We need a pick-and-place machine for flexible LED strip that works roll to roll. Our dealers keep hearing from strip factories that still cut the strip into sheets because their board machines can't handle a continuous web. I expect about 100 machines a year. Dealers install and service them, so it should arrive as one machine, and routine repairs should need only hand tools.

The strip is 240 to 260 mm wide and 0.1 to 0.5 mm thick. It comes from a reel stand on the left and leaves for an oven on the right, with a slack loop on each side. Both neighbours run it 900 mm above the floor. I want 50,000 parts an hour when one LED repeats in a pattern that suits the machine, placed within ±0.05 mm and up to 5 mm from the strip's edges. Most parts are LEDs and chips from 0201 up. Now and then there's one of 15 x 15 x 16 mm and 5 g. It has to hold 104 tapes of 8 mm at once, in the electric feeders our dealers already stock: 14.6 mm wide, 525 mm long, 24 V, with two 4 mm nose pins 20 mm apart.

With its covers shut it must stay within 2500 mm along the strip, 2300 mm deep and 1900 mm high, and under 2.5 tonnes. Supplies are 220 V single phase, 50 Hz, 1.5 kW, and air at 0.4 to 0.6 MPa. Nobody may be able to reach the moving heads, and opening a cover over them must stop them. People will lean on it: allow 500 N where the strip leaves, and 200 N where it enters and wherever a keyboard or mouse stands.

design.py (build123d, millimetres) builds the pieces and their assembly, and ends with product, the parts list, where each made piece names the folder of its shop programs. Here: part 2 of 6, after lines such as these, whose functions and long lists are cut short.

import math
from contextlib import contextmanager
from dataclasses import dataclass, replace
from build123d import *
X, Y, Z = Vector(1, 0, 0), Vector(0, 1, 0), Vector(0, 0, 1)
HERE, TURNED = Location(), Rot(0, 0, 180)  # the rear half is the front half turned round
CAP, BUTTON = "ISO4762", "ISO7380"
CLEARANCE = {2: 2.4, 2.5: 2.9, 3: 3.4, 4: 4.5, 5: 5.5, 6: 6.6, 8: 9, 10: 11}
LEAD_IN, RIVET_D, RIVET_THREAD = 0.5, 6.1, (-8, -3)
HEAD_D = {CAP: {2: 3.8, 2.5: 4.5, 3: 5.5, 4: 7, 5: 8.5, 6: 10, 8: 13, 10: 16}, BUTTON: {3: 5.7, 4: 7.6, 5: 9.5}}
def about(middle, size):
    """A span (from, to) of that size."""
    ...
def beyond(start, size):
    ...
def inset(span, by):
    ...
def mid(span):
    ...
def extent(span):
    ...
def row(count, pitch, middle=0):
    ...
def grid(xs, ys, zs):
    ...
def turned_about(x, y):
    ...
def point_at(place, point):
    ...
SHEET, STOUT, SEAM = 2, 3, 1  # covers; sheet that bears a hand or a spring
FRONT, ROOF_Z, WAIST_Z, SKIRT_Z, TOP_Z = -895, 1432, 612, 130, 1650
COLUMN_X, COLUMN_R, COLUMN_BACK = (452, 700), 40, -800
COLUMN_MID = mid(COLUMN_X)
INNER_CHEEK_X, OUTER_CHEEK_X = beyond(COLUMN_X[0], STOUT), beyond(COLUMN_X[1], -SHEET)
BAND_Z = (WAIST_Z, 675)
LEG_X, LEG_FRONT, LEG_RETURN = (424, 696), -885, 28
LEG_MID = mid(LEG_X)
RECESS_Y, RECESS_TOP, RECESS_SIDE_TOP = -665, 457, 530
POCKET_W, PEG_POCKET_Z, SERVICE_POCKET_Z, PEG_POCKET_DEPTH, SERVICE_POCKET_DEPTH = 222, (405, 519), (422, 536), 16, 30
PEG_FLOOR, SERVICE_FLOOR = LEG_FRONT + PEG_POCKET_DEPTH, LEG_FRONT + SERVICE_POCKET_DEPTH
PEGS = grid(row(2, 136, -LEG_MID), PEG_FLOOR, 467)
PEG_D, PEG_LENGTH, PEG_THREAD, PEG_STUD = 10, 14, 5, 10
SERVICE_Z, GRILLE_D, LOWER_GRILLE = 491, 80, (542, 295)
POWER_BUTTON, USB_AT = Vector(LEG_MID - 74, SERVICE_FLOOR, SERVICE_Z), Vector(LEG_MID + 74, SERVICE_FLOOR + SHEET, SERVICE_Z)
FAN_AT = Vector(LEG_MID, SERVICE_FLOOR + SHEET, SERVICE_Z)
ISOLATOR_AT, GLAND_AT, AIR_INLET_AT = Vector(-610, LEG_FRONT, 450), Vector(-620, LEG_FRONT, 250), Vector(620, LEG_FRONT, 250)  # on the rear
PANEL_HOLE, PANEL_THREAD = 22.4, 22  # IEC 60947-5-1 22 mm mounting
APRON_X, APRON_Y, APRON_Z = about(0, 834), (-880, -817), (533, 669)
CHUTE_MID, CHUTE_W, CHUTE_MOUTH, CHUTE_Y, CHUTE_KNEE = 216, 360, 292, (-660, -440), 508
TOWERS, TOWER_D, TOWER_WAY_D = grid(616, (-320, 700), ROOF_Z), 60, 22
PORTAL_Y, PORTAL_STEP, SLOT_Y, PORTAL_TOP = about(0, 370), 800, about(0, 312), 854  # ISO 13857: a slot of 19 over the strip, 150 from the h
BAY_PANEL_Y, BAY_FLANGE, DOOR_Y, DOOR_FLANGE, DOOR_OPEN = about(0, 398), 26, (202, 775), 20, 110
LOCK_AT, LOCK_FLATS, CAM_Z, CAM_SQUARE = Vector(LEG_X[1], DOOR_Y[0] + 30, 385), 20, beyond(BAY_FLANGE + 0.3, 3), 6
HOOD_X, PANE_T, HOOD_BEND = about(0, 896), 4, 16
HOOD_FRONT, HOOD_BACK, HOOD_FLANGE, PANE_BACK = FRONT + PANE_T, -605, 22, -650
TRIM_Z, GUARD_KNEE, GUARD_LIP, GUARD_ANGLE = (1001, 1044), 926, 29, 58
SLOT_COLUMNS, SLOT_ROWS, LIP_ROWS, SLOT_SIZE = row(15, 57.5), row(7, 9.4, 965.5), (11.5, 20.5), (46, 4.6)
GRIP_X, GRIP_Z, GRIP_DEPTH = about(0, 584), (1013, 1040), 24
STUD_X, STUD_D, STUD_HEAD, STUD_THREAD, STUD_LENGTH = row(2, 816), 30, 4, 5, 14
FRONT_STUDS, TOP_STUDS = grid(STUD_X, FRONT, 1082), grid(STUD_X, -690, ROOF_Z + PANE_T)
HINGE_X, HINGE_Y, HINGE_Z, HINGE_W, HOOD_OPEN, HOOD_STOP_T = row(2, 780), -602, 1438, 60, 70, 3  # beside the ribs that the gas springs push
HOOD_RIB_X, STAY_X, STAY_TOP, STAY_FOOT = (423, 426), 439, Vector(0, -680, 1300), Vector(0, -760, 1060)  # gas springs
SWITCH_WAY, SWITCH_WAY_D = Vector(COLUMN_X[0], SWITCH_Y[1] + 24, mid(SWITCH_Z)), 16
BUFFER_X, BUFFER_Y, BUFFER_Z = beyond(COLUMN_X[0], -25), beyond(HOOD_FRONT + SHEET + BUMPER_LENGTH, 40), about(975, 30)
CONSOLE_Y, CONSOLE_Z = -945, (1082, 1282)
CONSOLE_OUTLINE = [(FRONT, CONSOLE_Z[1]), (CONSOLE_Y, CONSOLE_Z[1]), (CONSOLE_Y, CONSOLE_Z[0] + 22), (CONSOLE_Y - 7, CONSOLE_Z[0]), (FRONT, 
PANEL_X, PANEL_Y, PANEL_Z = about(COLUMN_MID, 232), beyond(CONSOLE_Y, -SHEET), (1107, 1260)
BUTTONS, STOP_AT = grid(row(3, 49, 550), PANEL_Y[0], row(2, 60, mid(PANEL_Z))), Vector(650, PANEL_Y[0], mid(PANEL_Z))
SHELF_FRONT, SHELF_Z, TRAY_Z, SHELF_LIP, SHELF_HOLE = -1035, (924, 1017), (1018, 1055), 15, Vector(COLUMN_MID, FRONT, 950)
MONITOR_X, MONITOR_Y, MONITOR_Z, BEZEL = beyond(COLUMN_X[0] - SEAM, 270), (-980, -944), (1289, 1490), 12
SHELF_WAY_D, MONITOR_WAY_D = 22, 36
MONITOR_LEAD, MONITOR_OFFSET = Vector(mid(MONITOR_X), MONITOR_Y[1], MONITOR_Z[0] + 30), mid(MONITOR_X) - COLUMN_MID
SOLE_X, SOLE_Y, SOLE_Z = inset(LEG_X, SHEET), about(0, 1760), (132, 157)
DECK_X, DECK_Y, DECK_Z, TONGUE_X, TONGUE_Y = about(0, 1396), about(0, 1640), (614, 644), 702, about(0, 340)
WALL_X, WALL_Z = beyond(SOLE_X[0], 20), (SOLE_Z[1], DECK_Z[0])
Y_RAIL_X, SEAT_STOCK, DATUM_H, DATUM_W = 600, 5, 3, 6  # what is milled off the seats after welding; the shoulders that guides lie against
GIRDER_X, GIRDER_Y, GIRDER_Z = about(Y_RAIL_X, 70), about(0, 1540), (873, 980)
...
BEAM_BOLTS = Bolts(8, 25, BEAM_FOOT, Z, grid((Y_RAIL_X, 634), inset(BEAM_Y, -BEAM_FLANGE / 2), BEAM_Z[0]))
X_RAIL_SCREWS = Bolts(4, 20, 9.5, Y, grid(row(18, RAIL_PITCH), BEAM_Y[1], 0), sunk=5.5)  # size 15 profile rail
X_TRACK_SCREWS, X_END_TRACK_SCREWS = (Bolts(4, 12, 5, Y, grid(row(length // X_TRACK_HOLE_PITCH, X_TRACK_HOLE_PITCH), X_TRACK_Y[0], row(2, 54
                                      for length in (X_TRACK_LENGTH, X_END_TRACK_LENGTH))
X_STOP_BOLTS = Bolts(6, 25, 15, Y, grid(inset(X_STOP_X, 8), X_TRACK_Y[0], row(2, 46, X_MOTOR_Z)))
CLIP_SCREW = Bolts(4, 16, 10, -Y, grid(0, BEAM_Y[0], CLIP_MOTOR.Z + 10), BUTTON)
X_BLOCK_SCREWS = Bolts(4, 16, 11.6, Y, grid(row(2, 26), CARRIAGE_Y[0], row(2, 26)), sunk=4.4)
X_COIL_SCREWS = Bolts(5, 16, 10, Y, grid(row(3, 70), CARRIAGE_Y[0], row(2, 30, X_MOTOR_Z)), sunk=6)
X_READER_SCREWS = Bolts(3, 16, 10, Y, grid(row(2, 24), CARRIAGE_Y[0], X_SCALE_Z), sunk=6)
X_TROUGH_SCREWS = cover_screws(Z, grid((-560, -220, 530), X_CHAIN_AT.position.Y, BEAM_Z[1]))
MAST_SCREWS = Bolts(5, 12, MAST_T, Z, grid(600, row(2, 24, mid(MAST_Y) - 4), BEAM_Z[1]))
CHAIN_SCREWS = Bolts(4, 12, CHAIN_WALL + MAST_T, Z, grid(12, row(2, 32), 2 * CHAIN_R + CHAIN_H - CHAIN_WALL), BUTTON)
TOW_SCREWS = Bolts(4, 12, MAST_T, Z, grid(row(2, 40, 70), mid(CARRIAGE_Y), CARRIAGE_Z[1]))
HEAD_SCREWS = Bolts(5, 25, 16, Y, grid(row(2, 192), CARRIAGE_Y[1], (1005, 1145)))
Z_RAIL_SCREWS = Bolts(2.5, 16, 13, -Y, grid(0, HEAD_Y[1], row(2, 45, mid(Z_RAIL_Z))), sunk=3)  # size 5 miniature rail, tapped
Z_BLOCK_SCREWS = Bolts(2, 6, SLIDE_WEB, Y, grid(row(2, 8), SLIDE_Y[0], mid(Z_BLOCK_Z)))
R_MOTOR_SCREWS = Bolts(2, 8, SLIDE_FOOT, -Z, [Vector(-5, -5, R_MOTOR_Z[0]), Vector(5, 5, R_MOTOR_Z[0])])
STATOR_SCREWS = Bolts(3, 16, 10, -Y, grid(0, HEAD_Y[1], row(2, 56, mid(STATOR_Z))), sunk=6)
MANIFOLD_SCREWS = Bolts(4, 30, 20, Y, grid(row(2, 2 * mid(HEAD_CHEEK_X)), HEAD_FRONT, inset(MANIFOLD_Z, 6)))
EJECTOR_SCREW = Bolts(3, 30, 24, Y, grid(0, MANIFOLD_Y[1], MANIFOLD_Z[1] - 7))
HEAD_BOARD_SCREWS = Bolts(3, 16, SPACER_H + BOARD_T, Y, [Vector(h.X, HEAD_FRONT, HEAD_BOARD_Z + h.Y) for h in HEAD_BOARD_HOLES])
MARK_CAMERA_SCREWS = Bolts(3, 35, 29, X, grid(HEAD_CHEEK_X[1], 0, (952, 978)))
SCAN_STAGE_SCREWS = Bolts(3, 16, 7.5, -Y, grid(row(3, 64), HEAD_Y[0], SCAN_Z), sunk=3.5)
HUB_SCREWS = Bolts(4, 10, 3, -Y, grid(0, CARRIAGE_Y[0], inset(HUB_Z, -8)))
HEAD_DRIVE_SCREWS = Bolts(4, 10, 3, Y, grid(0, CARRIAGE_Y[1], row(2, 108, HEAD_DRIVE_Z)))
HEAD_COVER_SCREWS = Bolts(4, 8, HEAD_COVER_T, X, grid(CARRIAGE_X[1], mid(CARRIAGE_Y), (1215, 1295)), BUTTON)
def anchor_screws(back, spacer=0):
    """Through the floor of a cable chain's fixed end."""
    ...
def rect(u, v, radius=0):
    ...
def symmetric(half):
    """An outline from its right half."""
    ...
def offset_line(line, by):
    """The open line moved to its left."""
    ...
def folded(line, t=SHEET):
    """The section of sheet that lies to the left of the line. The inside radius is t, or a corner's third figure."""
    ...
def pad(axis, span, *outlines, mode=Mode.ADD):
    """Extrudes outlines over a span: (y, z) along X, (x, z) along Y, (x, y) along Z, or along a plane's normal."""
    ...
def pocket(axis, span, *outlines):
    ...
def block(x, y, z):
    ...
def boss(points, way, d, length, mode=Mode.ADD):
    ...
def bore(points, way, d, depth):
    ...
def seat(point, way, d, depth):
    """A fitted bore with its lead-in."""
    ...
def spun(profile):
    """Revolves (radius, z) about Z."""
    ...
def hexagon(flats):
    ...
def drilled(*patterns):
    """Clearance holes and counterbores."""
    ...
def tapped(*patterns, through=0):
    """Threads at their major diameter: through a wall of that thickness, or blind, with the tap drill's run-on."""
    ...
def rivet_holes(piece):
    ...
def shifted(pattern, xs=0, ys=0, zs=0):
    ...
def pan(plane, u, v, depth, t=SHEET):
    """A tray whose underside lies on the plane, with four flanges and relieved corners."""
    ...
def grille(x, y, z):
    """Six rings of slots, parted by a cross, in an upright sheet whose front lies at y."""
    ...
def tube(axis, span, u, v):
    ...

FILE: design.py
def make_deck():
    half = [*shifted(CHUTE_SCREWS, (-CHUTE_MID, CHUTE_MID)), *SHOE_BOLTS.both_ends(), SIDE_DECK_SCREWS]
    with BuildPart() as p:
        pad(Z, DECK_Z, rect(DECK_X, DECK_Y))
        pad(Z, DECK_Z, rect((-TONGUE_X, 0), TONGUE_Y))
        for side in (-1, 1):
            pocket(Z, DECK_Z, *(rect(about(hand * mid(TAPE_WAY_X), extent(TAPE_WAY_X)), about(side * mid(CHUTE_Y), 210), 15) for hand in (-1, 1)))
            pocket(Z, DECK_Z, rect(about(side * mid(DECK_WAY_X), extent(DECK_WAY_X)), about(0, 520), 25))
        tapped(*half, *(b.at(TURNED) for b in half), HANGER_BOLTS)
        drilled(BAY_DECK_SCREWS, BAY_DECK_SCREWS.at(TURNED))
    return p.part


def deck_pad(y, bolts):
    with BuildPart() as p:
        block(DECK_PAD_X, y, DECK_PAD_Z)
        tapped(bolts)
    return p.part


def make_lane_pad():
    return deck_pad(about(0, 2 * TRESTLE_FOOT), TRESTLE_BOLTS)


def make_bank_pad():
    return deck_pad(inset(BANK_Y, 5), BANK_POST_BOLTS)


def make_table_pad():
    with BuildPart() as p:
        block(TABLE_PAD_X, TONGUE_Y, TABLE_PAD_Z)
        tapped(BRACE_BOLTS, through=extent(TABLE_PAD_X))
    return p.part


def make_pier():
    z = (DECK_Z[1], GIRDER_Z[0])
    with BuildPart() as p:
        block(PIER_X, PIER_Y, z)
        pocket(X, PIER_X, rect(inset(PIER_Y, 130), inset(z, 65), 40))
    return p.part


def make_girder():
    with BuildPart() as p:
        block(GIRDER_X, GIRDER_Y, GIRDER_Z)
        block(beyond(Y_RAIL_X - Y_GUIDE[1] / 2, -DATUM_W), about(0, Y_RAIL_LENGTH), beyond(GIRDER_Z[1], DATUM_H))  # the rail's datum
        block(beyond(GIRDER_X[1], SEAT_STOCK), GIRDER_Y, (GIRDER_Z[0], Y_TRACK_Z[0]))  # the magnet tracks stand on this ledge
        tapped(Y_RAIL_SCREWS, *shifted(Y_TRACK_SCREWS, ys=Y_TRACKS), *Y_STOP_BOLTS.both_ends())
    return p.part


# ---------------------------------------------------------------- cover frame
def make_post_shoe():
    with BuildPart() as p:
        block(SHOE_X, POST_Y, SHOE_Z)
        drilled(SHOE_BOLTS)
        tapped(FRAME_EARTH, through=extent(SHOE_Z))
    return p.part


def make_corner_post():
    with BuildPart() as p:
        tube(Z, (SHOE_Z[1], FRAME_Z[0]), POST_X, POST_Y)
        rivet_holes("Corner post")
    return p.part


def make_top_rail():
    with BuildPart() as p:
        tube(Y, DECK_Y, POST_X, FRAME_Z)
        rivet_holes("Top rail")
    return p.part


def make_cross_rail():
    with BuildPart() as p:
        tube(X, (-POST_X[0], POST_X[0]), CROSS_RAIL_Y, FRAME_Z)
        rivet_holes("Cross rail")
    return p.part


def make_purlin():
    with BuildPart() as p:
        tube(Y, (CROSS_RAIL_Y[1], -CROSS_RAIL_Y[1]), PURLIN_X, FRAME_Z)
        rivet_holes("Purlin")
    return p.part


def make_frame_stub():
    with BuildPart() as p:
        tube(X, STUB_X, POST_Y, FRAME_Z)
        rivet_holes("Frame stub")
    return p.part


def make_y_trough():
    (left, right), (low, high) = TROUGH_X, TROUGH_Z
    with BuildPart() as p:
        pad(Y, (POST_Y[1], -POST_Y[1]), folded([(left, high), (left, low), (right, low), (right, high)], TROUGH_WALL))
        rivet_holes("Y trough")
    return p.part


# ---------------------------------------------------------------- covers
def leg_shell(side):
    inner, outer = side * LEG_X[0], side * LEG_X[1]
    line = [(inner, LEG_FRONT + LEG_RETURN), (inner, LEG_FRONT), (outer, LEG_FRONT), (outer, COLUMN_BACK - SEAM)]
    pad(Z, (SKIRT_Z, WAIST_Z - SEAM), folded(line[::side]))
    pocket(Z, (RECESS_SIDE_TOP, WAIST_Z), rect(about(inner, 5 * SHEET), beyond(LEG_FRONT, LEG_RETURN)))  # clears the tie bar
    drilled(LEG_INNER_SCREWS.hand(side), LEG_OUTER_SCREWS.hand(side), LEG_EARTH.hand(side))


def make_peg_leg_cover():
    with BuildPart() as p:
        leg_shell(-1)
        pocket(Y, beyond(LEG_FRONT, SHEET), rect(about(-LEG_MID, POCKET_W), PEG_POCKET_Z, 2))
    return p.part


def make_service_leg_cover():
    with BuildPart() as p:
        leg_shell(1)
        pocket(Y, beyond(LEG_FRONT, SHEET), rect(about(LEG_MID, POCKET_W), SERVICE_POCKET_Z, 2))
        grille(LOWER_GRILLE[0], LEG_FRONT, LOWER_GRILLE[1])
    return p.part


def make_mains_leg_cover():  # rear right
    with BuildPart() as p:
        leg_shell(-1)
        bore([ISOLATOR_AT, GLAND_AT], Y, PANEL_HOLE, SHEET)
        drilled(ISOLATOR_SCREWS)
        grille(ISOLATOR_AT.X + 110, LEG_FRONT, ISOLATOR_AT.Z)
    return p.part


def make_air_leg_cover():  # rear left
    with BuildPart() as p:
        leg_shell(1)
        bore(AIR_INLET_AT, Y, PANEL_HOLE, SHEET)
        grille(LOWER_GRILLE[0], LEG_FRONT, LOWER_GRILLE[1])
    return p.part


def leg_pocket(x, z, floor):
    pan(Plane.XZ.offset(-floor - SHEET), about(x, POCKET_W + 2 * SHEET), inset(z, -SHEET), floor - LEG_FRONT)


def make_peg_pocket():
    with BuildPart() as p:
        leg_pocket(-LEG_MID, PEG_POCKET_Z, PEG_FLOOR)
        bore(PEGS, Y, CLEARANCE[PEG_THREAD], SHEET)
    return p.part


def make_peg():
    r = PEG_D / 2
    with BuildPart() as p:
        spun([(0, -PEG_LENGTH), (r - 1, -PEG_LENGTH), (r, 1 - PEG_LENGTH), (r, 0), (PEG_THREAD / 2, 0), (PEG_THREAD / 2, PEG_STUD - 0.5), (PEG_THREAD / 2 - 0.5, PEG_STUD), (0, PEG_STUD)])
    return p.part


def make_service_pocket():
    with BuildPart() as p:
        leg_pocket(LEG_MID, SERVICE_POCKET_Z, SERVICE_FLOOR)
        grille(FAN_AT.X, SERVICE_FLOOR, FAN_AT.Z)
        bore(POWER_BUTTON, Y, PANEL_HOLE, SHEET)
        pocket(Y, beyond(SERVICE_FLOOR, SHEET), rect(about(USB_AT.X, 16), about(USB_AT.Z, 9), 1))
        drilled(FAN_SCREWS, USB_SCREWS)
    return p.part


def make_recess_panel():
    x, front = WALL_X[0], LEG_FRONT + LEG_RETURN + SEAM
    with BuildPart() as p:
        pad(Z, (SKIRT_Z, RECESS_SIDE_TOP), folded([(x, front), (x, RECESS_Y + SHEET), (-x, RECESS_Y + SHEET), (-x, front)]))
        pocket(X, (-x, x), rect(about(RECESS_Y, 4 * SHEET), (RECESS_TOP, RECESS_SIDE_TOP)))
        drilled(RECESS_SCREWS, RECESS_SCREWS.hand(-1))
    return p.part


def make_tape_chute():
    """Leads spent carrier tape from the deck down behind the recess panel."""
    front, top, relief = CHUTE_Y[0], DECK_Z[0], 3 * SHEET
    with BuildPart() as p:
        pad(X, about(0, CHUTE_W), folded([(front + SHEET, CHUTE_KNEE), (front + SHEET, top), (front - 26, top)]))
        pad(Y, beyond(front, SHEET), symmetric([(CHUTE_MOUTH / 2 - relief, RECESS_TOP), (CHUTE_W / 2 - relief, CHUTE_KNEE)]))
        for side in (-1, 1):
            low, high = Vector(side * CHUTE_MOUTH / 2, front, RECESS_TOP), Vector(side * CHUTE_W / 2, front, CHUTE_KNEE)
            start, end = (low, high)[::side]
            along = (end - start).normalized()
            pad(Plane(start, Y.cross(along), along), inset((0, (end - start).length), relief), folded([(-relief - 1, 0), (0, 0), (0, 120)]))
        drilled(CHUTE_SCREWS)
    return p.part


def make_apron():
    with BuildPart() as p:
        pad(X, APRON_X, folded([(APRON_Y[1], APRON_Z[1]), (APRON_Y[0], APRON_Z[1]), (APRON_Y[0], APRON_Z[0])]))
        drilled(APRON_SCREWS)
    return p.part


def bay_sheet(y, top, flange):
    """Hangs over the sole plate's edge; folded in at its top and both sides."""
    face, relief = LEG_X[1], 2.5 * SHEET
    pad(Y, inset(y, relief), folded([(face, SKIRT_Z), (face, top), (face - flange, top)]))
    pad(Z, (SOLE_Z[1] + 3, top - relief), folded([(face - flange, y[0]), (face, y[0]), (face, y[1]), (face - flange, y[1])]))


def make_bay_panel():  # stays between the two doors, behind the strip attachments
    with BuildPart() as p:
        bay_sheet(BAY_PANEL_Y, DECK_Z[0], BAY_FLANGE)
        drilled(BAY_SOLE_SCREWS, BAY_EARTH)
        rivet_holes("Bay panel")
    return p.part


def bay_door(piece):
    end = DOORS[piece]
    with BuildPart() as p:
        bay_sheet(about(end * mid(DOOR_Y), extent(DOOR_Y)), WAIST_Z - SEAM, DOOR_FLANGE)
        with BuildSketch(Plane.YZ.offset(LOCK_AT.X)):
            with Locations((end * LOCK_AT.Y, LOCK_AT.Z)):
                Circle(PANEL_HOLE / 2)
                Rectangle(LOCK_FLATS + 0.3, 2 * PANEL_HOLE, mode=Mode.INTERSECT)
        extrude(amount=-SHEET, mode=Mode.SUBTRACT)
        pocket(X, beyond(LEG_X[1], -SHEET), *(rect(about(y, 80), about(z, 5), 2.5) for y in row(3, 95, end * 560) for z in row(6, 14, 510)))
        drilled(DOOR_EARTH[end])
        rivet_holes(piece)
    return p.part


def make_left_bay_door():
    return bay_door("Left bay door")


def make_right_bay_door():
    return bay_door("Right bay door")


def make_side_panel():
    y = -COLUMN_BACK - SEAM
    with BuildPart() as p:
        pad(X, OUTER_CHEEK_X, symmetric([(SLOT_Y[1], PORTAL_TOP, 5), (SLOT_Y[1], PORTAL_STEP, 3), (PORTAL_Y[1], PORTAL_STEP, 5), (PORTAL_Y[1], WAIST_Z, 2),
                                         (y, WAIST_Z, 2), (y, FRAME_Z[1] - SEAM / 2, 2)]))
        drilled(*SIDE_POST_SCREWS.both_ends(), SIDE_TOP_SCREWS, SIDE_DECK_SCREWS)
    return p.part


def column_face():
    pad(X, COLUMN_X, folded([(COLUMN_BACK - SEAM, ROOF_Z), (FRONT, ROOF_Z, COLUMN_R - SHEET), (FRONT, WAIST_Z)]))
    drilled(COLUMN_SCREWS)


def make_plain_column():
    with BuildPart() as p:
        column_face()
    return p.part


def make_console_column():
    with BuildPart() as p:
        column_face()
        pocket(Y, beyond(FRONT, SHEET), rect(inset(PANEL_X, 14), inset(PANEL_Z, 20), 10))  # way for the buttons' leads
        bore(SHELF_HOLE, Y, SHELF_WAY_D, SHEET)
        bore((COLUMN_MID, FRONT, MONITOR_LEAD.Z), Y, MONITOR_WAY_D, SHEET)  # monitor lead
        rivet_holes("Console column")
    return p.part


def cheek_front():
    return [(FRONT + SHEET, FRAME_Z[1], COLUMN_R - SHEET), (FRONT + SHEET, WAIST_Z)]


def make_outer_cheek():
    with BuildPart() as p:
        pad(X, OUTER_CHEEK_X, [*cheek_front(), (COLUMN_BACK - SEAM, WAIST_Z), (COLUMN_BACK - SEAM, FRAME_Z[1])])
        drilled(CHEEK_SCREWS)
    return p.part


def make_inner_cheek():
    y, z = DECK_Y[0] - 3, DECK_Z[1] + 2
    with BuildPart() as p:
        pad(X, INNER_CHEEK_X, [*cheek_front(), (y, WAIST_Z), (y, z), (RECESS_Y, z), (RECESS_Y, FRAME_Z[1])])
        bore(STAY_FOOT + X * COLUMN_X[0], X, 5, STOUT)
        bore(SWITCH_WAY, X, SWITCH_WAY_D, STOUT)
        drilled(BUFFER_SCREWS, COLUMN_EARTH)
        rivet_holes("Inner cheek")
    return p.part


def make_column_band():
    with BuildPart() as p:
        pad(Y, beyond(FRONT, -SHEET), rect(COLUMN_X, BAND_Z, 1))
    return p.part


def eave():
    pad(Z, (FRAME_Z[1], ROOF_Z), rect(COLUMN_X, (COLUMN_BACK + SEAM, -COLUMN_BACK - SEAM), 2))
    drilled(*EAVE_END_SCREWS.both_ends(), EAVE_RAIL_SCREWS, EAVE_PURLIN_SCREWS)


def make_left_roof():
    with BuildPart() as p:
        eave()
    return p.part


def make_right_roof():
    with BuildPart() as p:
        eave()
        bore(TOWERS, -Z, TOWER_WAY_D, SHEET)
        rivet_holes("Right roof")
    return p.part


def make_middle_roof():
    z, y = (FRAME_Z[1], ROOF_Z), CROSS_RAIL_Y[0] + SEAM
    with BuildPart() as p:
        pad(Z, z, rect(about(0, 2 * (COLUMN_X[0] - SEAM)), (y, -y), 2))
        pocket(Z, z, *(rect(about(h.X, HINGE_W + 4), about(h.Y, 74), 2) for h in grid(HINGE_X, (y, -y), 0)))
        drilled(ROOF_SCREWS, ROOF_SCREWS.hand(-1), HOOD_STOP_SCREWS, HOOD_STOP_SCREWS.at(TURNED))
    return p.part


# ---------------------------------------------------------------- hood
def make_hood_frame():
    """Carries the pane; its lower part is the slotted guard above the feeders."""
    down = (-Z).rotate(Axis.X, GUARD_ANGLE)
    knee = Vector(0, HOOD_FRONT, GUARD_KNEE)
    lip, (length, width) = knee + down * GUARD_LIP, SLOT_SIZE
    with BuildPart() as p:
        pad(X, HOOD_X, folded([(HOOD_BACK, ROOF_Z - HOOD_FLANGE), (HOOD_BACK, ROOF_Z), (HOOD_FRONT, ROOF_Z, HOOD_BEND), (knee.Y, knee.Z), (lip.Y, lip.Z)]))
        pocket(Y, beyond(HOOD_FRONT, SHEET), rect(inset(HOOD_X, 58), (1110, 1385), 15))  # windows behind the pane
        pocket(Z, (FRAME_Z[1], ROOF_Z), rect(inset(HOOD_X, 58), (-845, -715), 15))
        bore(FRONT_STUDS, Y, STUD_THREAD, PANE_T + SHEET)
        bore(TOP_STUDS, -Z, STUD_THREAD, PANE_T + SHEET)
        drilled(GRIP_SCREWS)
        rivet_holes("Hood frame")
        pocket(Plane(knee, X, X.cross(down)), about(0, 2 * SHEET), *(rect(about(x, length), about(s, width), width / 2) for x in SLOT_COLUMNS for s in LIP_ROWS))
        pocket(Y, beyond(HOOD_FRONT, SHEET), *(rect(about(x, length), about(z, width), width / 2) for x in SLOT_COLUMNS for z in SLOT_ROWS))
    return p.part


def make_hood_rib():  # leads the gas spring's force to the rear flange and the hinge
    front, back, top = HOOD_FRONT + SHEET, HOOD_BACK - SHEET, FRAME_Z[1]
    with BuildPart() as p:
        pad(X, HOOD_RIB_X, [(front, top, HOOD_BEND), (front, 1100), (front + 25, 1100, 5), (front + 25, STAY_TOP.Z - 18, 30), (STAY_TOP.Y + 18, STAY_TOP.Z - 18, 15),
                            (back, ROOF_Z - HOOD_FLANGE), (back, top, 2 * SHEET)])
        pocket(X, HOOD_RIB_X, rect((front + 30, STAY_TOP.Y - 20), (STAY_TOP.Z + 10, top - 28), 15))
        bore(STAY_TOP + X * HOOD_RIB_X[0], X, 5, extent(HOOD_RIB_X))
    return p.part


def make_hood_stop():
    heel = Vector(0, HINGE_Y - (HINGE_Z - ROOF_Z) * math.tan(math.radians(HOOD_OPEN / 2)), ROOF_Z)
    tip = heel + (-22 * Y).rotate(Axis.X, -HOOD_OPEN)
    with BuildPart() as p:
        pad(X, about(0, 160), folded([(tip.Y, tip.Z), (heel.Y, heel.Z, 5), (CROSS_RAIL_Y[1], ROOF_Z)], HOOD_STOP_T))
        drilled(HOOD_STOP_SCREWS)
    return p.part


def make_buffer_block():
    with BuildPart() as p:
        block(BUFFER_X, BUFFER_Y, BUFFER_Z)
        tapped(BUFFER_SCREWS, HOOD_BUMPER)
    return p.part


def make_hood_pane():
    top = ROOF_Z + PANE_T
    with BuildPart() as p:
        pad(X, HOOD_X, folded([(PANE_BACK, top), (FRONT, top, HOOD_BEND + SHEET), (FRONT, TRIM_Z[1] + SEAM / 2)], PANE_T))
        bore(FRONT_STUDS, Y, 9, PANE_T)
        bore(TOP_STUDS, -Z, 9, PANE_T)
    return p.part


def make_pane_stud():
    r, shank = STUD_D / 2, STUD_THREAD / 2
    with BuildPart() as p:
        spun([(0, -STUD_HEAD), (r - 0.5, -STUD_HEAD), (r, 0.5 - STUD_HEAD), (r, 0), (shank, 0), (shank, STUD_LENGTH - 0.5), (shank - 0.5, STUD_LENGTH), (0, STUD_LENGTH)])
    return p.part


def make_hood_trim():
    y, (low, high), waist = beyond(HOOD_FRONT, -SHEET), TRIM_Z, GRIP_Z[0] - SEAM
    with BuildPart() as p:
        pad(Y, y, symmetric([(HOOD_X[1], low), (HOOD_X[1], high), (359, high), (319, waist)]))
        pocket(Y, y, *([(s * 434, 1029), (s * 389, 1029), (s * 369, 1014), (s * 414, 1014)] for s in (-1, 1)))
    return p.part


def make_hood_grip():
    back, front, (low, high) = HOOD_FRONT, HOOD_FRONT - GRIP_DEPTH, GRIP_Z
    with BuildPart() as p:
        pad(X, GRIP_X, [(back, low), (back, high), (front, high, 2), (front, low, 1), (front + 3, low, 1), (front + 3, high - 4, 2), (back - 6, high - 4, 2), (back - 6, low, 1)])
        tapped(GRIP_SCREWS, through=6)
    return p.part


# ---------------------------------------------------------------- console
def make_console():
    with BuildPart() as p:
        pad(X, COLUMN_X, folded(CONSOLE_OUTLINE))
        pocket(Y, beyond(CONSOLE_Y, SHEET), rect(inset(PANEL_X, 14), inset(PANEL_Z, 20), 5))
        rivet_holes("Console")
    return p.part


def make_console_end():
    radii = (0, SHEET, 2 * SHEET, SHEET, 0)
    with BuildPart() as p:
        pad(X, beyond(COLUMN_X[0], SHEET), [(*corner, r) for corner, r in zip(offset_line(CONSOLE_OUTLINE, SHEET), radii)])
    return p.part


def make_button_panel():
    with BuildPart() as p:
        pad(Y, PANEL_Y, rect(PANEL_X, PANEL_Z, 4))
        bore([*BUTTONS, STOP_AT], Y, PANEL_HOLE, SHEET)
        drilled(PANEL_SCREWS)
    return p.part


def make_mouse_shelf():
    low, high = SHELF_Z
    with BuildPart() as p:
        pad(X, COLUMN_X, folded([(SHELF_FRONT, low + SHELF_LIP), (SHELF_FRONT, low), (FRONT, low), (FRONT, high)], STOUT))
        bore(SHELF_HOLE, -Y, SHELF_WAY_D, STOUT)
        drilled(SHELF_SCREWS)
    return p.part


def make_keyboard_tray():
    (low, top), (left, right), relief = TRAY_Z, COLUMN_X, 2.5 * STOUT
    with BuildPart() as p:
        pad(X, inset(COLUMN_X, relief), folded([(FRONT, low), (FRONT, top), (SHELF_FRONT, top), (SHELF_FRONT, top - SHELF_LIP)], STOUT))
        pad(Y, inset((SHELF_FRONT, FRONT), relief), folded([(right, top - 30), (right, top), (left, top), (left, top - 30)], STOUT))
        drilled(TRAY_SCREWS)
    return p.part


def make_monitor_bracket():
    y, z = MONITOR_Y[1], CONSOLE_Z[1]
    with BuildPart() as p:
        pad(X, about(mid(MONITOR_X), 100), folded([(y, mid(MONITOR_Z) + 50), (y, z), (FRONT - 3, z)], STOUT))
        bore(MONITOR_LEAD, Y, 30, STOUT)
        drilled(VESA_SCREWS, *shifted(BRACKET_SCREWS, (0, 2 * MONITOR_OFFSET)))  # two places, so that the monitor clears the hood on either hand
    return p.part


def chassis(piece):
    (wall, face), (low, high) = CHASSIS_X, CHASSIS_Z
    steps = inset(CHASSIS_Z, CHASSIS_FLANGE)
    pad(Y, CHASSIS_Y, folded([(wall, high), (wall, steps[1]), (face - SHEET, steps[1]), (face - SHEET, steps[0]), (wall, steps[0]), (wall, low)]))
    drilled(CHASSIS_SCREWS)
    rivet_holes(piece)


def make_right_chassis():
    with BuildPart() as p:
        chassis("Right chassis")
    return p.part


def make_left_chassis():
    with BuildPart() as p:
        chassis("Left chassis")
    return p.part


# ---------------------------------------------------------------- feeder bank
def make_bank_post():
    front, back, low, high = BANK_Y[0] + 2, BANK_Y[1], DECK_PAD_Z[1], BANK_Z[0]
    web = low + BANK_POST_BOLTS.grip
    with BuildPart() as p:
        pad(X, about(0, BANK_POST_T), [(front, low), (back, low), (back, high), (back - HORN, high), (back - HORN, web, 20), (front + HORN, web, 20), (front + HORN, high), (front, high)])
        drilled(BANK_POST_BOLTS)
        tapped(BANK_SCREWS)
    return p.part


def make_feeder_base():
    with BuildPart() as p:
        block(BANK_X, BANK_Y, BANK_Z)
        pocket(Z, BANK_Z, rect(about(0, len(STATIONS) * NOZZLE_PITCH), (-490, -456), 7))  # spent tape drops through
        drilled(*shifted(BANK_SCREWS, BANK_POSTS), STIFFENER_SCREWS)
        tapped(LOCATOR_SCREWS, *(BARRIER_SCREWS.at(Pos(BARRIER_AT)).hand(s) for s in (-1, 1)), through=extent(BANK_Z))
        bore(LOCATOR_DOWELS, -Z, DOWEL_PRESS, extent(BANK_Z))
        pocket(Z, beyond(BANK_Z[1], -KEEL_H), *(rect(about(x, KEEL_W), about(BANK_Y[0], 120), KEEL_W / 2) for x in STATIONS))
    return p.part


def make_bank_stiffener():
    with BuildPart() as p:
        block(STIFFENER_X, STIFFENER_Y, STIFFENER_Z)
        tapped(STIFFENER_SCREWS)
    return p.part

def make_locating_bar():  # two hardened bushes a station take the feeder's nose pins
    """The first dowel places it; the second stands in a slot along the bar, and only squares it."""
    first, second = LOCATOR_DOWELS
    with BuildPart() as p:
        block(LOCATOR_X, LOCATOR_Y, LOCATOR_Z)
        drilled(LOCATOR_SCREWS)
        tapped(*shifted(BUS_SCREWS, BUS_BOARDS))
        bore(grid(STATIONS, LOCATOR_Y[0], PIN_Z), Y, BUSH_SEAT, extent(LOCATOR_Y))
        bore(first, Z, DOWEL_SLIP, extent(LOCATOR_Z))
        pocket(Z, beyond(second.Z, DOWEL_SLOT_DEPTH), rect(about(second.X, DOWEL_SLOT_L), about(second.Y, DOWEL_SLOT_W), DOWEL_SLOT_W / 2))
    return p.part


def circuit_board(size, holes):
    with BuildPart() as p:
        block(about(0, size[0]), about(0, size[1]), (0, BOARD_T))
        bore(holes, Z, 3.2, BOARD_T)
    return p.part


def make_feeder_board():
    return circuit_board(BUS_BOARD, BUS_HOLES)


# ---------------------------------------------------------------- strip lane
def make_trestle():
    x, low, high, side = about(0, TRESTLE_T), DECK_PAD_Z[1], LANE_Z[0], LANE_Y[1] - 2
    toe = low + TRESTLE_BOLTS.grip
    with BuildPart() as p:
        pad(X, x, symmetric([(TRESTLE_FOOT, low), (TRESTLE_FOOT, toe), (side, toe, 10), (side, high)]))
        pocket(X, x, rect(about(0, 270), (low + 25, high - 25), 20))
        drilled(TRESTLE_BOLTS)
        tapped(LANE_SCREWS)
    return p.part


def make_lane_plate():
    with BuildPart() as p:
        pad(Z, LANE_Z, rect(LANE_X, LANE_Y))
        pad(Z, LANE_Z, rect(WING_X, WING_Y, 6))
        bore((0, 0, LANE_Z[0]), Z, 50, extent(LANE_Z))
        drilled(*shifted(LANE_SCREWS, TRESTLES))
        tapped(BLOWER_SCREWS, through=extent(LANE_Z))
        tapped(RAMP_SCREWS)
        for half in (HERE, TURNED):
            drilled(VACUUM_SCREWS.at(half), STRIP_RAIL_SCREWS.at(half), MAGAZINE_SCREWS.at(half))
            bore([point_at(half, r) for r in CLAMP_RODS], Z, 13, extent(LANE_Z))
            bore([point_at(half, g) for g in CLAMP_GUIDES], -Z, GUIDE_BUSH_SEAT, extent(LANE_Z))
            tapped(BIN_SCREWS.at(half), *(CYLINDER_SCREWS.at(half * Pos(r)) for r in CLAMP_RODS), through=extent(LANE_Z))
    return p.part


def make_vacuum_plate():
    """The lane plate closes its channels, on flange sealant; the middle one opens to the blower."""
    z, r = beyond(VACUUM_Z[0], CHANNEL_H), CHANNEL_W / 2
    with BuildPart() as p:
        block((0, LANE_X[1]), about(0, LANE_W), VACUUM_Z)
        pocket(Z, z, *(rect((SUCTION_X[0] - r if y else -CHANNEL_W, SUCTION_X[-1] + r), about(y, CHANNEL_W), r) for y in SUCTION_Y))
        pocket(Z, z, rect(about(mid((SUCTION_X[0], SUCTION_X[-1])), CHANNEL_W), (SUCTION_Y[0], SUCTION_Y[-1])))
        bore(grid(SUCTION_X, SUCTION_Y, LINE_Z), -Z, 1.5, extent(VACUUM_Z))
        tapped(VACUUM_SCREWS)
    return p.part


def make_strip_rail():
    with BuildPart() as p:
        block(LANE_X, STRIP_RAIL_Y, STRIP_RAIL_Z)
        tapped(STRIP_RAIL_SCREWS, EDGE_SCREWS, EDGE_SCREWS.hand(-1))
        tapped(GUIDE_SCREWS, through=extent(STRIP_RAIL_Y))
    return p.part


def width_slots(bolts):
    """They let a piece be set to the strip's width."""
    slot = CLEARANCE[bolts.d]
    pocket(Z, beyond(bolts.points[0].Z, bolts.grip), *(rect(about(s.X, slot), about(s.Y, slot + EDGE_TRAVEL), slot / 2) for s in bolts.points))


def make_edge_guide():
    """Slides on its slots, and so keeps strip of 240 to 260 centred under both clamps and both jaws."""
    (left, right), (outer, inner) = EDGE_X, EDGE_Y
    with BuildPart() as p:
        pad(Z, EDGE_Z, [(left, outer, 2), (right, outer, 2), (right, inner - 3, 2), (right - 10, inner, 10), (left + 10, inner, 10), (left, inner - 3, 2)])
        width_slots(EDGE_SCREWS)
    return p.part


def make_clamp_bar():
    """Lies beside the rail. Two pins in bushes take the blade's moment off the cylinders' rods."""
    with BuildPart() as p:
        block(CLAMP_X, CLAMP_Y, CLAMP_Z)
        drilled(CLAMP_SCREWS, *map(GUIDE_PIN_SCREW.at, GUIDE_PINS))
        tapped(BLADE_SCREWS, through=extent(CLAMP_Z))
    return p.part


def make_clamp_blade():
    """Reaches over the rail onto the strip's margin, and lies far below the nozzles' flanges."""
    with BuildPart() as p:
        pad(Z, BLADE_Z, rect(CLAMP_X, BLADE_Y, 3))
        width_slots(BLADE_SCREWS)
    return p.part


def make_nozzle_station():
    with BuildPart() as p:
        block(MAGAZINE_X, MAGAZINE_Y, MAGAZINE_Z)
        tapped(MAGAZINE_SCREWS, FORK_SCREWS)
    return p.part


def comb(z, gap):
    """A spindle slides its nozzle's flange in between cradle and fork, and leaves it there as it rises."""
    back, face = MAGAZINE_Y
    with BuildPart() as p:
        pad(Z, z, rect(MAGAZINE_X, (back, face + 20), 2))
        pocket(Z, z, *(rect(about(s.X, gap), (s.Y - gap / 2, face + 40), gap / 2) for s in NOZZLE_SLOTS))
        drilled(FORK_SCREWS)
    return p.part


def make_nozzle_cradle():
    return comb(CRADLE_Z, 5)


def make_nozzle_fork():
    return comb(FORK_Z, HOLDER_D + 1)


def make_fork_spacer():
    with BuildPart() as p:
        pad(Z, (CRADLE_Z[1], FORK_Z[0]), rect(MAGAZINE_X, MAGAZINE_Y, 2))
        drilled(FORK_SCREWS)
    return p.part


def make_reject_bin():
    with BuildPart() as p:
        pan(Plane.XY.offset(LANE_Z[1]), BIN_X, BIN_Y, BIN_H, 1)
        drilled(BIN_SCREWS)
    return p.part


def make_infeed_ramp():
    with BuildPart() as p:
        pad(Y, about(0, LANE_W - 2), folded([(LANE_X[0], LANE_Z[0] - 2), (LANE_X[0], LINE_Z), (-830, LINE_Z, 40), (-865, LINE_Z - 16)], STOUT))
        pad(X, beyond(LANE_X[0], -STOUT), rect(LANE_Y, (DECK_Z[1] + 10, LANE_Z[0]), 3))  # shuts the portal under the lane
        drilled(RAMP_SCREWS)
    return p.part


def make_loop_guide():
    """Keeps the hanging infeed loop from wandering forward."""
    (tip, root), under, step = GUIDE_X, LINE_Z - 30, LANE_X[0] - 4
    with BuildPart() as p:
        pad(Y, GUIDE_Y, [(root, LINE_Z), (tip, LINE_Z, 30), (tip, GUIDE_FOOT_Z, 3), (tip + 22, GUIDE_FOOT_Z, 3), (tip + 22, under, 6), (step, under), (step, LANE_Z[1] + 1), (root, LANE_Z[1] + 1)])
        drilled(GUIDE_SCREWS)
    return p.part


def make_arm_hanger():
    with BuildPart() as p:
        pad(X, (-MOUNT_X[1], -MOUNT_X[0]), rect((TONGUE_Y[0], -90), (ARM_Z - 25, DECK_Z[1] + 5), 5))
        drilled(HANGER_BOLTS)
    return p.part


def make_sensor_arm():
    with BuildPart() as p:
        block(ARM_X, about(ROD_Y, ARM_SIZE), about(ARM_Z, ARM_SIZE))
        bore((INFEED_ROD_X, ROD_Y, ARM_Z - ARM_SIZE / 2), Z, ROD_D, ARM_SIZE)
    return p.part


def sensor_rod(z):
    with BuildPart() as p:
        boss((0, 0, 0), Z, ROD_D, extent(z))
        chamfer(p.edges().filter_by(GeomType.CIRCLE), 0.5)
    return p.part


def make_infeed_rod():
    return sensor_rod(INFEED_ROD_Z)


def make_outfeed_rod():
    return sensor_rod(OUTFEED_ROD_Z)


# ---------------------------------------------------------------- outfeed table and shuttle
def make_brace_plate():
    with BuildPart() as p:
        pad(X, MOUNT_X, symmetric([(40, BRACE_ROOT_Z - 10, 10), (TONGUE_Y[1], DECK_Z[0] - 5, 10), (TONGUE_Y[1], BED_Z[0])]))
        pocket(X, MOUNT_X, rect(HOSE_CHAIN_Y, (HOSE_UNDER - 6, BED_Z[1]), 4))
        drilled(BRACE_BOLTS)
        tapped(BED_MOUNT_SCREWS)
    return p.part


def make_brace():
    y, root, top = about(0, BRACE_T), MOUNT_X[1], BED_Z[0]
    with BuildPart() as p:
        pad(Y, y, [(root, top), (root, BRACE_ROOT_Z), (BRACE_TIP, 692, 16), (BRACE_TIP, top)])
        pocket(Y, y, [(root + 22, 705, 10), (root + 22, BRACE_ROOT_Z + 22, 10), (BRACE_TIP - 1, 705, 10)])
        tapped(BED_BRACE_SCREWS)
    return p.part


def make_table_bed():
    with BuildPart() as p:
        block(BED_X, BED_Y, BED_Z)
        drilled(BED_BRACE_SCREWS, BED_MOUNT_SCREWS, *shifted(STAND_SCREWS, STANDS))
        tapped(*shifted(SHUTTLE_RAIL_SCREWS, ys=SHUTTLE_RAILS), HOUSING_SCREWS, HOUSING_SCREWS.at(turned_about(mid(THREAD_X), 0)), through=extent(BED_Z))
        tapped(MOTOR_PLATE_SCREWS)
        tapped(HOSE_ANCHOR_SCREWS, through=extent(BED_Z))
        pocket(Z, BED_Z, rect(HOSE_WAY_X, HOSE_CHAIN_Y, 6.5))
        bore((OUTFEED_ROD_X, ROD_Y, BED_Z[0]), Z, ROD_D, extent(BED_Z))
    return p.part


def make_table_stand():
    leg = STAND_Y[1] - 30
    with BuildPart() as p:
        pad(X, about(0, STAND_T), symmetric([(leg, STAND_ARCH, 10), (leg, BED_Z[1]), (STAND_Y[1], BED_Z[1]), (STAND_Y[1], TABLE_Z[0])]))
        drilled(TABLE_SCREWS)
        tapped(STAND_SCREWS, SIDE_BAR_SCREWS, SIDE_BAR_SCREWS.at(TURNED))
    return p.part


def make_table_plate():
    with BuildPart() as p:
        pad(Z, TABLE_Z, rect(TABLE_X, TABLE_Y, 3))
        tapped(*shifted(TABLE_SCREWS, STANDS), through=extent(TABLE_Z))
    return p.part


def make_table_side():
    (root, tip), (low, high) = SIDE_BAR_X, SIDE_BAR_Z
    with BuildPart() as p:
        pad(Y, SIDE_BAR_Y, [(root, low), (tip, low), (tip, low + 2), (tip - 16, high, 10), (root, high)])
        drilled(*shifted(SIDE_BAR_SCREWS, STANDS))
    return p.part


def make_bearing_housing():
    face = (HOUSING_X[1], 0, SCREW_Z)
    with BuildPart() as p:
        block(HOUSING_X, about(0, 60), beyond(BED_Z[1], HOUSING_SCREWS.grip))
        seat(face, -X, BEARING_SEAT, BEARING_W)
        bore(face, -X, BEARING_D - 3, extent(HOUSING_X))
        drilled(HOUSING_SCREWS)
    return p.part


def make_shuttle_buffer():
    with BuildPart() as p:
        boss((0, 0, 0), Z, 30, BUFFER_T)
        bore((0, 0, 0), Z, 15, BUFFER_T)
    return p.part


def make_motor_plate():
    with BuildPart() as p:
        block(MOTOR_PLATE_X, about(0, 76), (BED_Z[0] - 3, SCREW_Z + 24))
        seat((MOTOR_PLATE_X[0], 0, SCREW_Z), X, SERVO_PILOT, extent(MOTOR_PLATE_X))
        drilled(MOTOR_PLATE_SCREWS)
        tapped(SERVO_SCREWS, through=extent(MOTOR_PLATE_X))
    return p.part


def make_lane_end_guard():
    """Shuts the portal between the table's bed and the lane. It straddles the screw's shaft, and the bed's own screws hold it."""
    x, foot = LANE_X[1] + 4, BED_Z[1]
    with BuildPart() as p:
        pad(Y, TONGUE_Y, folded([(x, LANE_Z[1] - 3), (x, foot), (x + 24, foot)]))
        pocket(X, (x, x + 24), rect(about(0, 14), (BED_Z[0], SCREW_Z + 7), 7))
        drilled(BED_MOUNT_SCREWS)
    return p.part


def make_shuttle():
    with BuildPart() as p:
        pad(X, SHUTTLE_X, symmetric([(24, BED_Z[1] + 2), (35, SHUTTLE_BLOCK_TOP, 10), (-JAW_Y[0], SHUTTLE_BLOCK_TOP), (-JAW_Y[0], SHUTTLE_TOP)]))
        seat((SHUTTLE_X[0], 0, SCREW_Z), X, NUT_D, extent(SHUTTLE_X))
        drilled(*shifted(SHUTTLE_BLOCK_SCREWS, ys=SHUTTLE_RAILS))
        tapped(NUT_SCREWS, *ANVIL_SCREWS.both_ends(), HOSE_TOW_SCREWS)
    return p.part


def make_anvil():
    with BuildPart() as p:
        block(SHUTTLE_X, JAW_Y, ANVIL_Z)
        bore(JAW_RODS, -Z, 7, JAW_Z[0] - ANVIL_Z[0])
        drilled(ANVIL_SCREWS)
    return p.part


def make_jaw():
    with BuildPart() as p:
        pad(Z, JAW_Z, rect(SHUTTLE_X, (JAW_Y[0] + 2.5, BLADE_Y[1]), 3))
        width_slots(JAW_SCREWS)
    return p.part


# ---------------------------------------------------------------- gantry
def make_y_stop():
    """Takes 5.4 kN from its shock absorber: 2.8 kN on each front bolt."""
    with BuildPart() as p:
        block(GIRDER_X, Y_STOP_Y, beyond(GIRDER_Z[1], Y_STOP_BOLTS.grip))
        block(about(Y_RAIL_X, STOP_POST), beyond(Y_ABSORBER.Y, -STOP_POST), (GIRDER_Z[1], Y_ABSORBER.Z + STOP_POST / 2))
        drilled(Y_STOP_BOLTS)
        bore(Y_ABSORBER, -Y, ABSORBER_D, STOP_POST)
    return p.part


def make_saddle():
    with BuildPart() as p:
        pad(Z, SADDLE_Z, rect(SADDLE_X, SADDLE_Y, 6))
        block(beyond(Y_RAIL_X + Y_BLOCK_W / 2, DATUM_W), SADDLE_Y, beyond(SADDLE_Z[0], -DATUM_H))  # the runner blocks' datum
        bore(BEAM_DOWELS, -Z, DOWEL_PRESS, extent(SADDLE_Z))
        drilled(*shifted(Y_BLOCK_SCREWS, ys=Y_BLOCKS), Y_COIL_SCREWS, Y_READER_SCREWS)
        tapped(BEAM_BOLTS, through=extent(SADDLE_Z))
        tapped(DAMPER_STUD, DAMPER_STUD.at(turned_about(Y_RAIL_X, BEAM_MID)))
    return p.part


def beam_blank(stock):
    """An extruded box with a rib behind the magnets and two foot flanges; stock is left on its sole, its two rail seats and their shoulders."""
    (back, face), (low, high), floor = BEAM_Y, BEAM_Z, X_TRACK_Y[0]
    toe, heel, instep, recess, wall = face + BEAM_FLANGE, back - BEAM_FLANGE, low + BEAM_FOOT, about(X_MOTOR_Z, 72), 7
    ledge, land, lip = X_RAILS[0] - 12, face + stock, face + DATUM_H
    lower, upper = (z + stock for z in X_DATUMS)
    outline = [(heel, low - stock), (toe, low - stock), (toe, instep, 1), (face - 1, instep, 2), (face - 1, ledge), (lip, ledge), (lip, lower), (land, lower), (land, recess[0]),
               (floor, recess[0], 1), (floor, recess[1], 1), (lip, recess[1]), (lip, upper), (land, upper), (land, high), (back, high, 3), (back, instep, 2), (heel, instep, 1)]
    voids = [[(back + wall, far, 4), (face - 13, far, 4), (face - 13, edge + s * 7, 2), (floor - 11, edge + s, 2), (floor - 11, X_MOTOR_Z + s * wall / 2, 4), (back + wall, X_MOTOR_Z + s * wall / 2, 4)]
             for far, edge, s in ((instep, recess[0], -1), (high - wall, recess[1], 1))]
    with BuildPart() as p:
        pad(X, BEAM_X, outline)
        pocket(X, BEAM_X, *voids)
    return p.part


def make_beam():
    with BuildPart() as p:
        add(beam_blank(0))
        drilled(BEAM_BOLTS, BEAM_BOLTS.hand(-1))
        tapped(*shifted(X_RAIL_SCREWS, zs=X_RAILS), X_TRACK_SCREWS, *shifted(X_END_TRACK_SCREWS, X_END_TRACKS), X_STOP_BOLTS, X_STOP_BOLTS.hand(-1), through=14)
        tapped(X_TROUGH_SCREWS, MAST_SCREWS, anchor_screws(X_CHAIN_BACK, SHEET).at(X_CHAIN_AT), *shifted(CLIP_SCREW, CLIPS), through=8)
        bore(BEAM_DOWELS, Z, DOWEL_SLIP, BEAM_FOOT)
    return p.part


def make_x_stop():
    """Takes 2.9 kN from its shock absorber: 1.9 kN on each front screw."""
    floor = X_TRACK_Y[0]
    with BuildPart() as p:
        block(X_STOP_X, beyond(floor, X_STOP_BOLTS.grip), about(X_MOTOR_Z, 66))
        block(beyond(X_ABSORBER.X, STOP_POST), beyond(floor, 60), about(X_MOTOR_Z, STOP_POST))
        drilled(X_STOP_BOLTS)
        bore(X_ABSORBER, X, ABSORBER_D, STOP_POST)
    return p.part


def make_x_trough():
    y, z = about(X_CHAIN_AT.position.Y, CHAIN_W + 10), BEAM_Z[1]
    with BuildPart() as p:
        pad(X, (-630, 545), folded([(y[0], z + 27), (y[0], z), (y[1], z), (y[1], z + 27)]))
        drilled(X_TROUGH_SCREWS, anchor_screws(X_CHAIN_BACK, SHEET).at(X_CHAIN_AT))
    return p.part


def make_chain_mast():
    """Stands on the beam's end and tows the Y chain."""
    tow = CHAIN_SCREWS.at(Y_CHAIN_AT)
    x, top = TROUGH_X[0] - 10, tow.points[0].Z + CHAIN_WALL
    with BuildPart() as p:
        pad(Y, MAST_Y, folded([(x - 42, BEAM_Z[1]), (x, BEAM_Z[1]), (x, top), (TROUGH_X[1] - 5, top)], MAST_T))
        drilled(MAST_SCREWS, tow)
    return p.part


def make_tow_plate():
    """Lies on the carriage and tows the X chain."""
    with BuildPart() as p:
        pad(Z, beyond(CARRIAGE_Z[1], MAST_T), rect((40, 100), (X_CHAIN_AT.position.Y - CHAIN_W / 2, CARRIAGE_Y[1]), 3))
        drilled(TOW_SCREWS, CHAIN_SCREWS.at(X_CHAIN_AT))
    return p.part


def make_carriage():
    with BuildPart() as p:
        block(CARRIAGE_X, CARRIAGE_Y, CARRIAGE_Z)
        pocket(Y, CARRIAGE_Y, rect(about(0, 72), (1015, 1090), 12), *(rect(about(x, 64), about(HEAD_DRIVE_Z, 76), 12) for x in HEAD_DRIVES))
        drilled(*shifted(X_BLOCK_SCREWS, X_BLOCKS, 0, X_RAILS), X_COIL_SCREWS, X_READER_SCREWS)
        tapped(HEAD_SCREWS, HUB_SCREWS, *shifted(HEAD_DRIVE_SCREWS, HEAD_DRIVES), through=extent(CARRIAGE_Y))
        tapped(TOW_SCREWS, HEAD_COVER_SCREWS, HEAD_COVER_SCREWS.hand(-1))
        bore(DOWELS, -Y, DOWEL_PRESS, extent(CARRIAGE_Y))
    return p.part


# ---------------------------------------------------------------- head
def make_head_body():
    """One piece: a back for ten Z modules with a shoulder for each rail, a ledge for their lower stop, and two cheeks for manifold, board and cameras."""
    inside, outside, seats = about(0, 2 * HEAD_CHEEK_X[0]), about(0, 2 * HEAD_CHEEK_X[1]), beyond(HEAD_Y[1], Z_DATUM_H)
    with BuildPart() as p:
        block(CARRIAGE_X, HEAD_Y, HEAD_Z)
        block(outside, (HEAD_Y[1], HEAD_FRONT), HEAD_Z)
        pocket(Y, (HEAD_Y[1] + 5, HEAD_FRONT), rect(inside, HEAD_Z))
        pocket(Y, (seats[1], HEAD_FRONT), rect(inside, (PAD_Z[0], HEAD_Z[1] + 10), 6.5))
        pocket(Y, seats, rect(inside, beyond(PAD_Z[0], 14), 6.5), rect(inside, (Z_RAIL_Z[1], HEAD_Z[1] + 10), 6.5))
        pocket(Y, seats, *(rect(about(x - math.copysign(Z_SEAT_W - Z_GUIDE[1], x) / 2, Z_SEAT_W), (Z_RAIL_Z[0], STATOR_Z[0])) for x in SPINDLES))
        pocket(Y, HEAD_Y, rect(inset(inside, 14), (STATOR_Z[1] + 10, HEAD_Z[1] - 16), 12))
        drilled(HEAD_SCREWS, *(replace(b, points=[q + X * x for q in b.points for x in SPINDLES]) for b in (Z_RAIL_SCREWS, STATOR_SCREWS)))
        tapped(MANIFOLD_SCREWS, HEAD_BOARD_SCREWS, SCAN_STAGE_SCREWS)
        tapped(MARK_CAMERA_SCREWS, MARK_CAMERA_SCREWS.hand(-1), through=extent(HEAD_CHEEK_X))
        bore(DOWELS, Y, DOWEL_SLIP, extent(HEAD_Y))
    return p.part


def make_stop_pad():
    with BuildPart() as p:
        block(about(0, 148), beyond(HEAD_Y[1], 5), PAD_Z)
    return p.part


def make_z_slide():
    """A C frame: the thrust rod screws into its arm, the guide block holds its web, the R motor stands on its foot."""
    (back, front), (low, high), web = SLIDE_Y, SLIDE_Z, SLIDE_Y[0] + SLIDE_WEB
    foot, arm = low + SLIDE_FOOT, high - SLIDE_ARM
    with BuildPart() as p:
        pad(X, about(0, MODULE_W), [(back, low), (front, low), (front, foot), (web, foot, 1.6), (web, arm, 1.6), (front, arm), (front, high), (back, high)])
        bore((0, 0, low), Z, 7, SLIDE_FOOT)
        bore((0, 0, arm), Z, 3, SLIDE_ARM)
        drilled(Z_BLOCK_SCREWS, R_MOTOR_SCREWS)
    return p.part


def make_nozzle_holder():
    r, length = HOLDER_D / 2, extent(HOLDER_Z)
    with BuildPart() as p:
        spun([(SHAFT_D / 2, 0), (r - 0.5, 0), (r, 0.5), (r, length - 0.5), (r - 0.5, length), (SHAFT_D / 2, length)])
        bore((0, 0, SET_SCREW_Z - HOLDER_Z[0]), Y, 3, r)
    return p.part


def make_return_spring():
    with BuildPart() as p:
        boss((0, 0, 0), Z, SPRING_D, SPRING_FITTED)
        bore((0, 0, 0), Z, SPRING_D - 2 * SPRING_WIRE, SPRING_FITTED)
    return p.part


def make_spring_cap():
    r = SPRING_CAP_D / 2
    with BuildPart() as p:
        spun([(1.5, 0), (r, 0), (r, SPRING_CAP_H - 1), (r - 1, SPRING_CAP_H), (1.5, SPRING_CAP_H)])
    return p.part


def make_manifold():
    y, z = mid(MANIFOLD_Y), mid(MANIFOLD_Z)
    with BuildPart() as p:
        block(MANIFOLD_X, MANIFOLD_Y, MANIFOLD_Z)
        bore((MANIFOLD_X[0], y, z), X, 8.5, extent(MANIFOLD_X))
        bore((MANIFOLD_X[0], y, z), X, 10, 11)
        bore((MANIFOLD_X[1], y, z), -X, 10, 11)
        bore(grid(SPINDLES, y, z), Y, PORT_D, extent(MANIFOLD_Y))
        bore(PORTS, -Y, SEAL_D, SEAL_DEPTH)
        drilled(MANIFOLD_SCREWS)
        tapped(*shifted(EJECTOR_SCREW, SPINDLES))
    return p.part


def make_head_board():
    return circuit_board(HEAD_BOARD, HEAD_BOARD_HOLES)


def make_head_cover():
    x = CARRIAGE_X[1] + HEAD_COVER_T
    with BuildPart() as p:
        pad(Z, HEAD_COVER_Z, folded([(x, CARRIAGE_Y[0]), (x, HEAD_COVER_Y), (-x, HEAD_COVER_Y), (-x, CARRIAGE_Y[0])], HEAD_COVER_T))
        pocket(Y, beyond(HEAD_COVER_Y, -HEAD_COVER_T), *(rect(about(u, 5), inset(HEAD_COVER_Z, 35), 2.5) for u in row(13, 13)))
        pocket(X, beyond(x, -HEAD_COVER_T), rect((CARRIAGE_Y[0] - 10, 6), (1240, 1274), 6))  # open, so that it slides off past the cables
        drilled(HEAD_COVER_SCREWS, HEAD_COVER_SCREWS.hand(-1))
    return p.part

# ---------------------------------------------------------------- bought: fasteners
def make_screw(head, d, length):
    r, tip = HEAD_D[head][d] / 2, min(0.12 * d, 0.6)
    high = d if head == CAP else 0.55 * d
    crown = [(r, 0.9 * high), (0.9 * r, high)] if head == CAP else [(r, 0.15 * high), (0.8 * r, 0.7 * high, 0.6 * d), (0.42 * r, high)]
    with BuildPart() as p:
        spun([(0, -length), (d / 2 - tip, -length), (d / 2, tip - length), (d / 2, 0), (r, 0), *crown, (0, high)])
        pocket(Z, (0.45 * high, high), hexagon(0.78 * d if head == CAP else 0.62 * d))
    return p.part


def nut(d, flats, high):
    with BuildPart() as p:
        pad(Z, (0, high), hexagon(flats))
        bore((0, 0, 0), Z, d, high)
    return p.part


def ring(inside, outside, high):
    with BuildPart() as p:
        spun(rect((inside / 2, outside / 2), (0, high)))
    return p.part


def make_panel_nut():
    return nut(PANEL_THREAD, 26, 4)


def nylon_nut(d, flats, high, overall):
    with BuildPart() as p:
        add(nut(d, flats, high))
        spun([(d / 2, high), (0.47 * flats, high), (0.4 * flats, overall), (d / 2, overall)])
    return p.part


def make_lock_nut_m4():
    return nylon_nut(4, 7, 3.2, 5)


def make_lock_nut_m5():
    return nylon_nut(5, 8, 4.7, 6.2)


def make_rivet_nut():
    r, (tip, start) = RIVET_D / 2, RIVET_THREAD
    with BuildPart() as p:
        spun([(2.2, 0), (r, 0), (r, tip + 0.5), (r - 0.5, tip), (2, tip), (2, start), (2.2, start)])
    return p.part


def grommet(hole, wall):
    r = hole / 2
    with BuildPart() as p:
        spun([(r - 3, -1.5), (r + 1, -1.5), (r + 1, 0), (r, 0), (r, wall), (r + 1, wall), (r - 0.5, wall + 2), (r - 3, wall + 2)])
    return p.part


def make_switch_grommet():
    return grommet(SWITCH_WAY_D, STOUT)


def make_shelf_grommet():
    return grommet(SHELF_WAY_D, STOUT + SHEET)


def make_monitor_grommet():
    return grommet(MONITOR_WAY_D, SHEET)


def make_gland_nut():
    return nut(PANEL_THREAD, 27, 6)
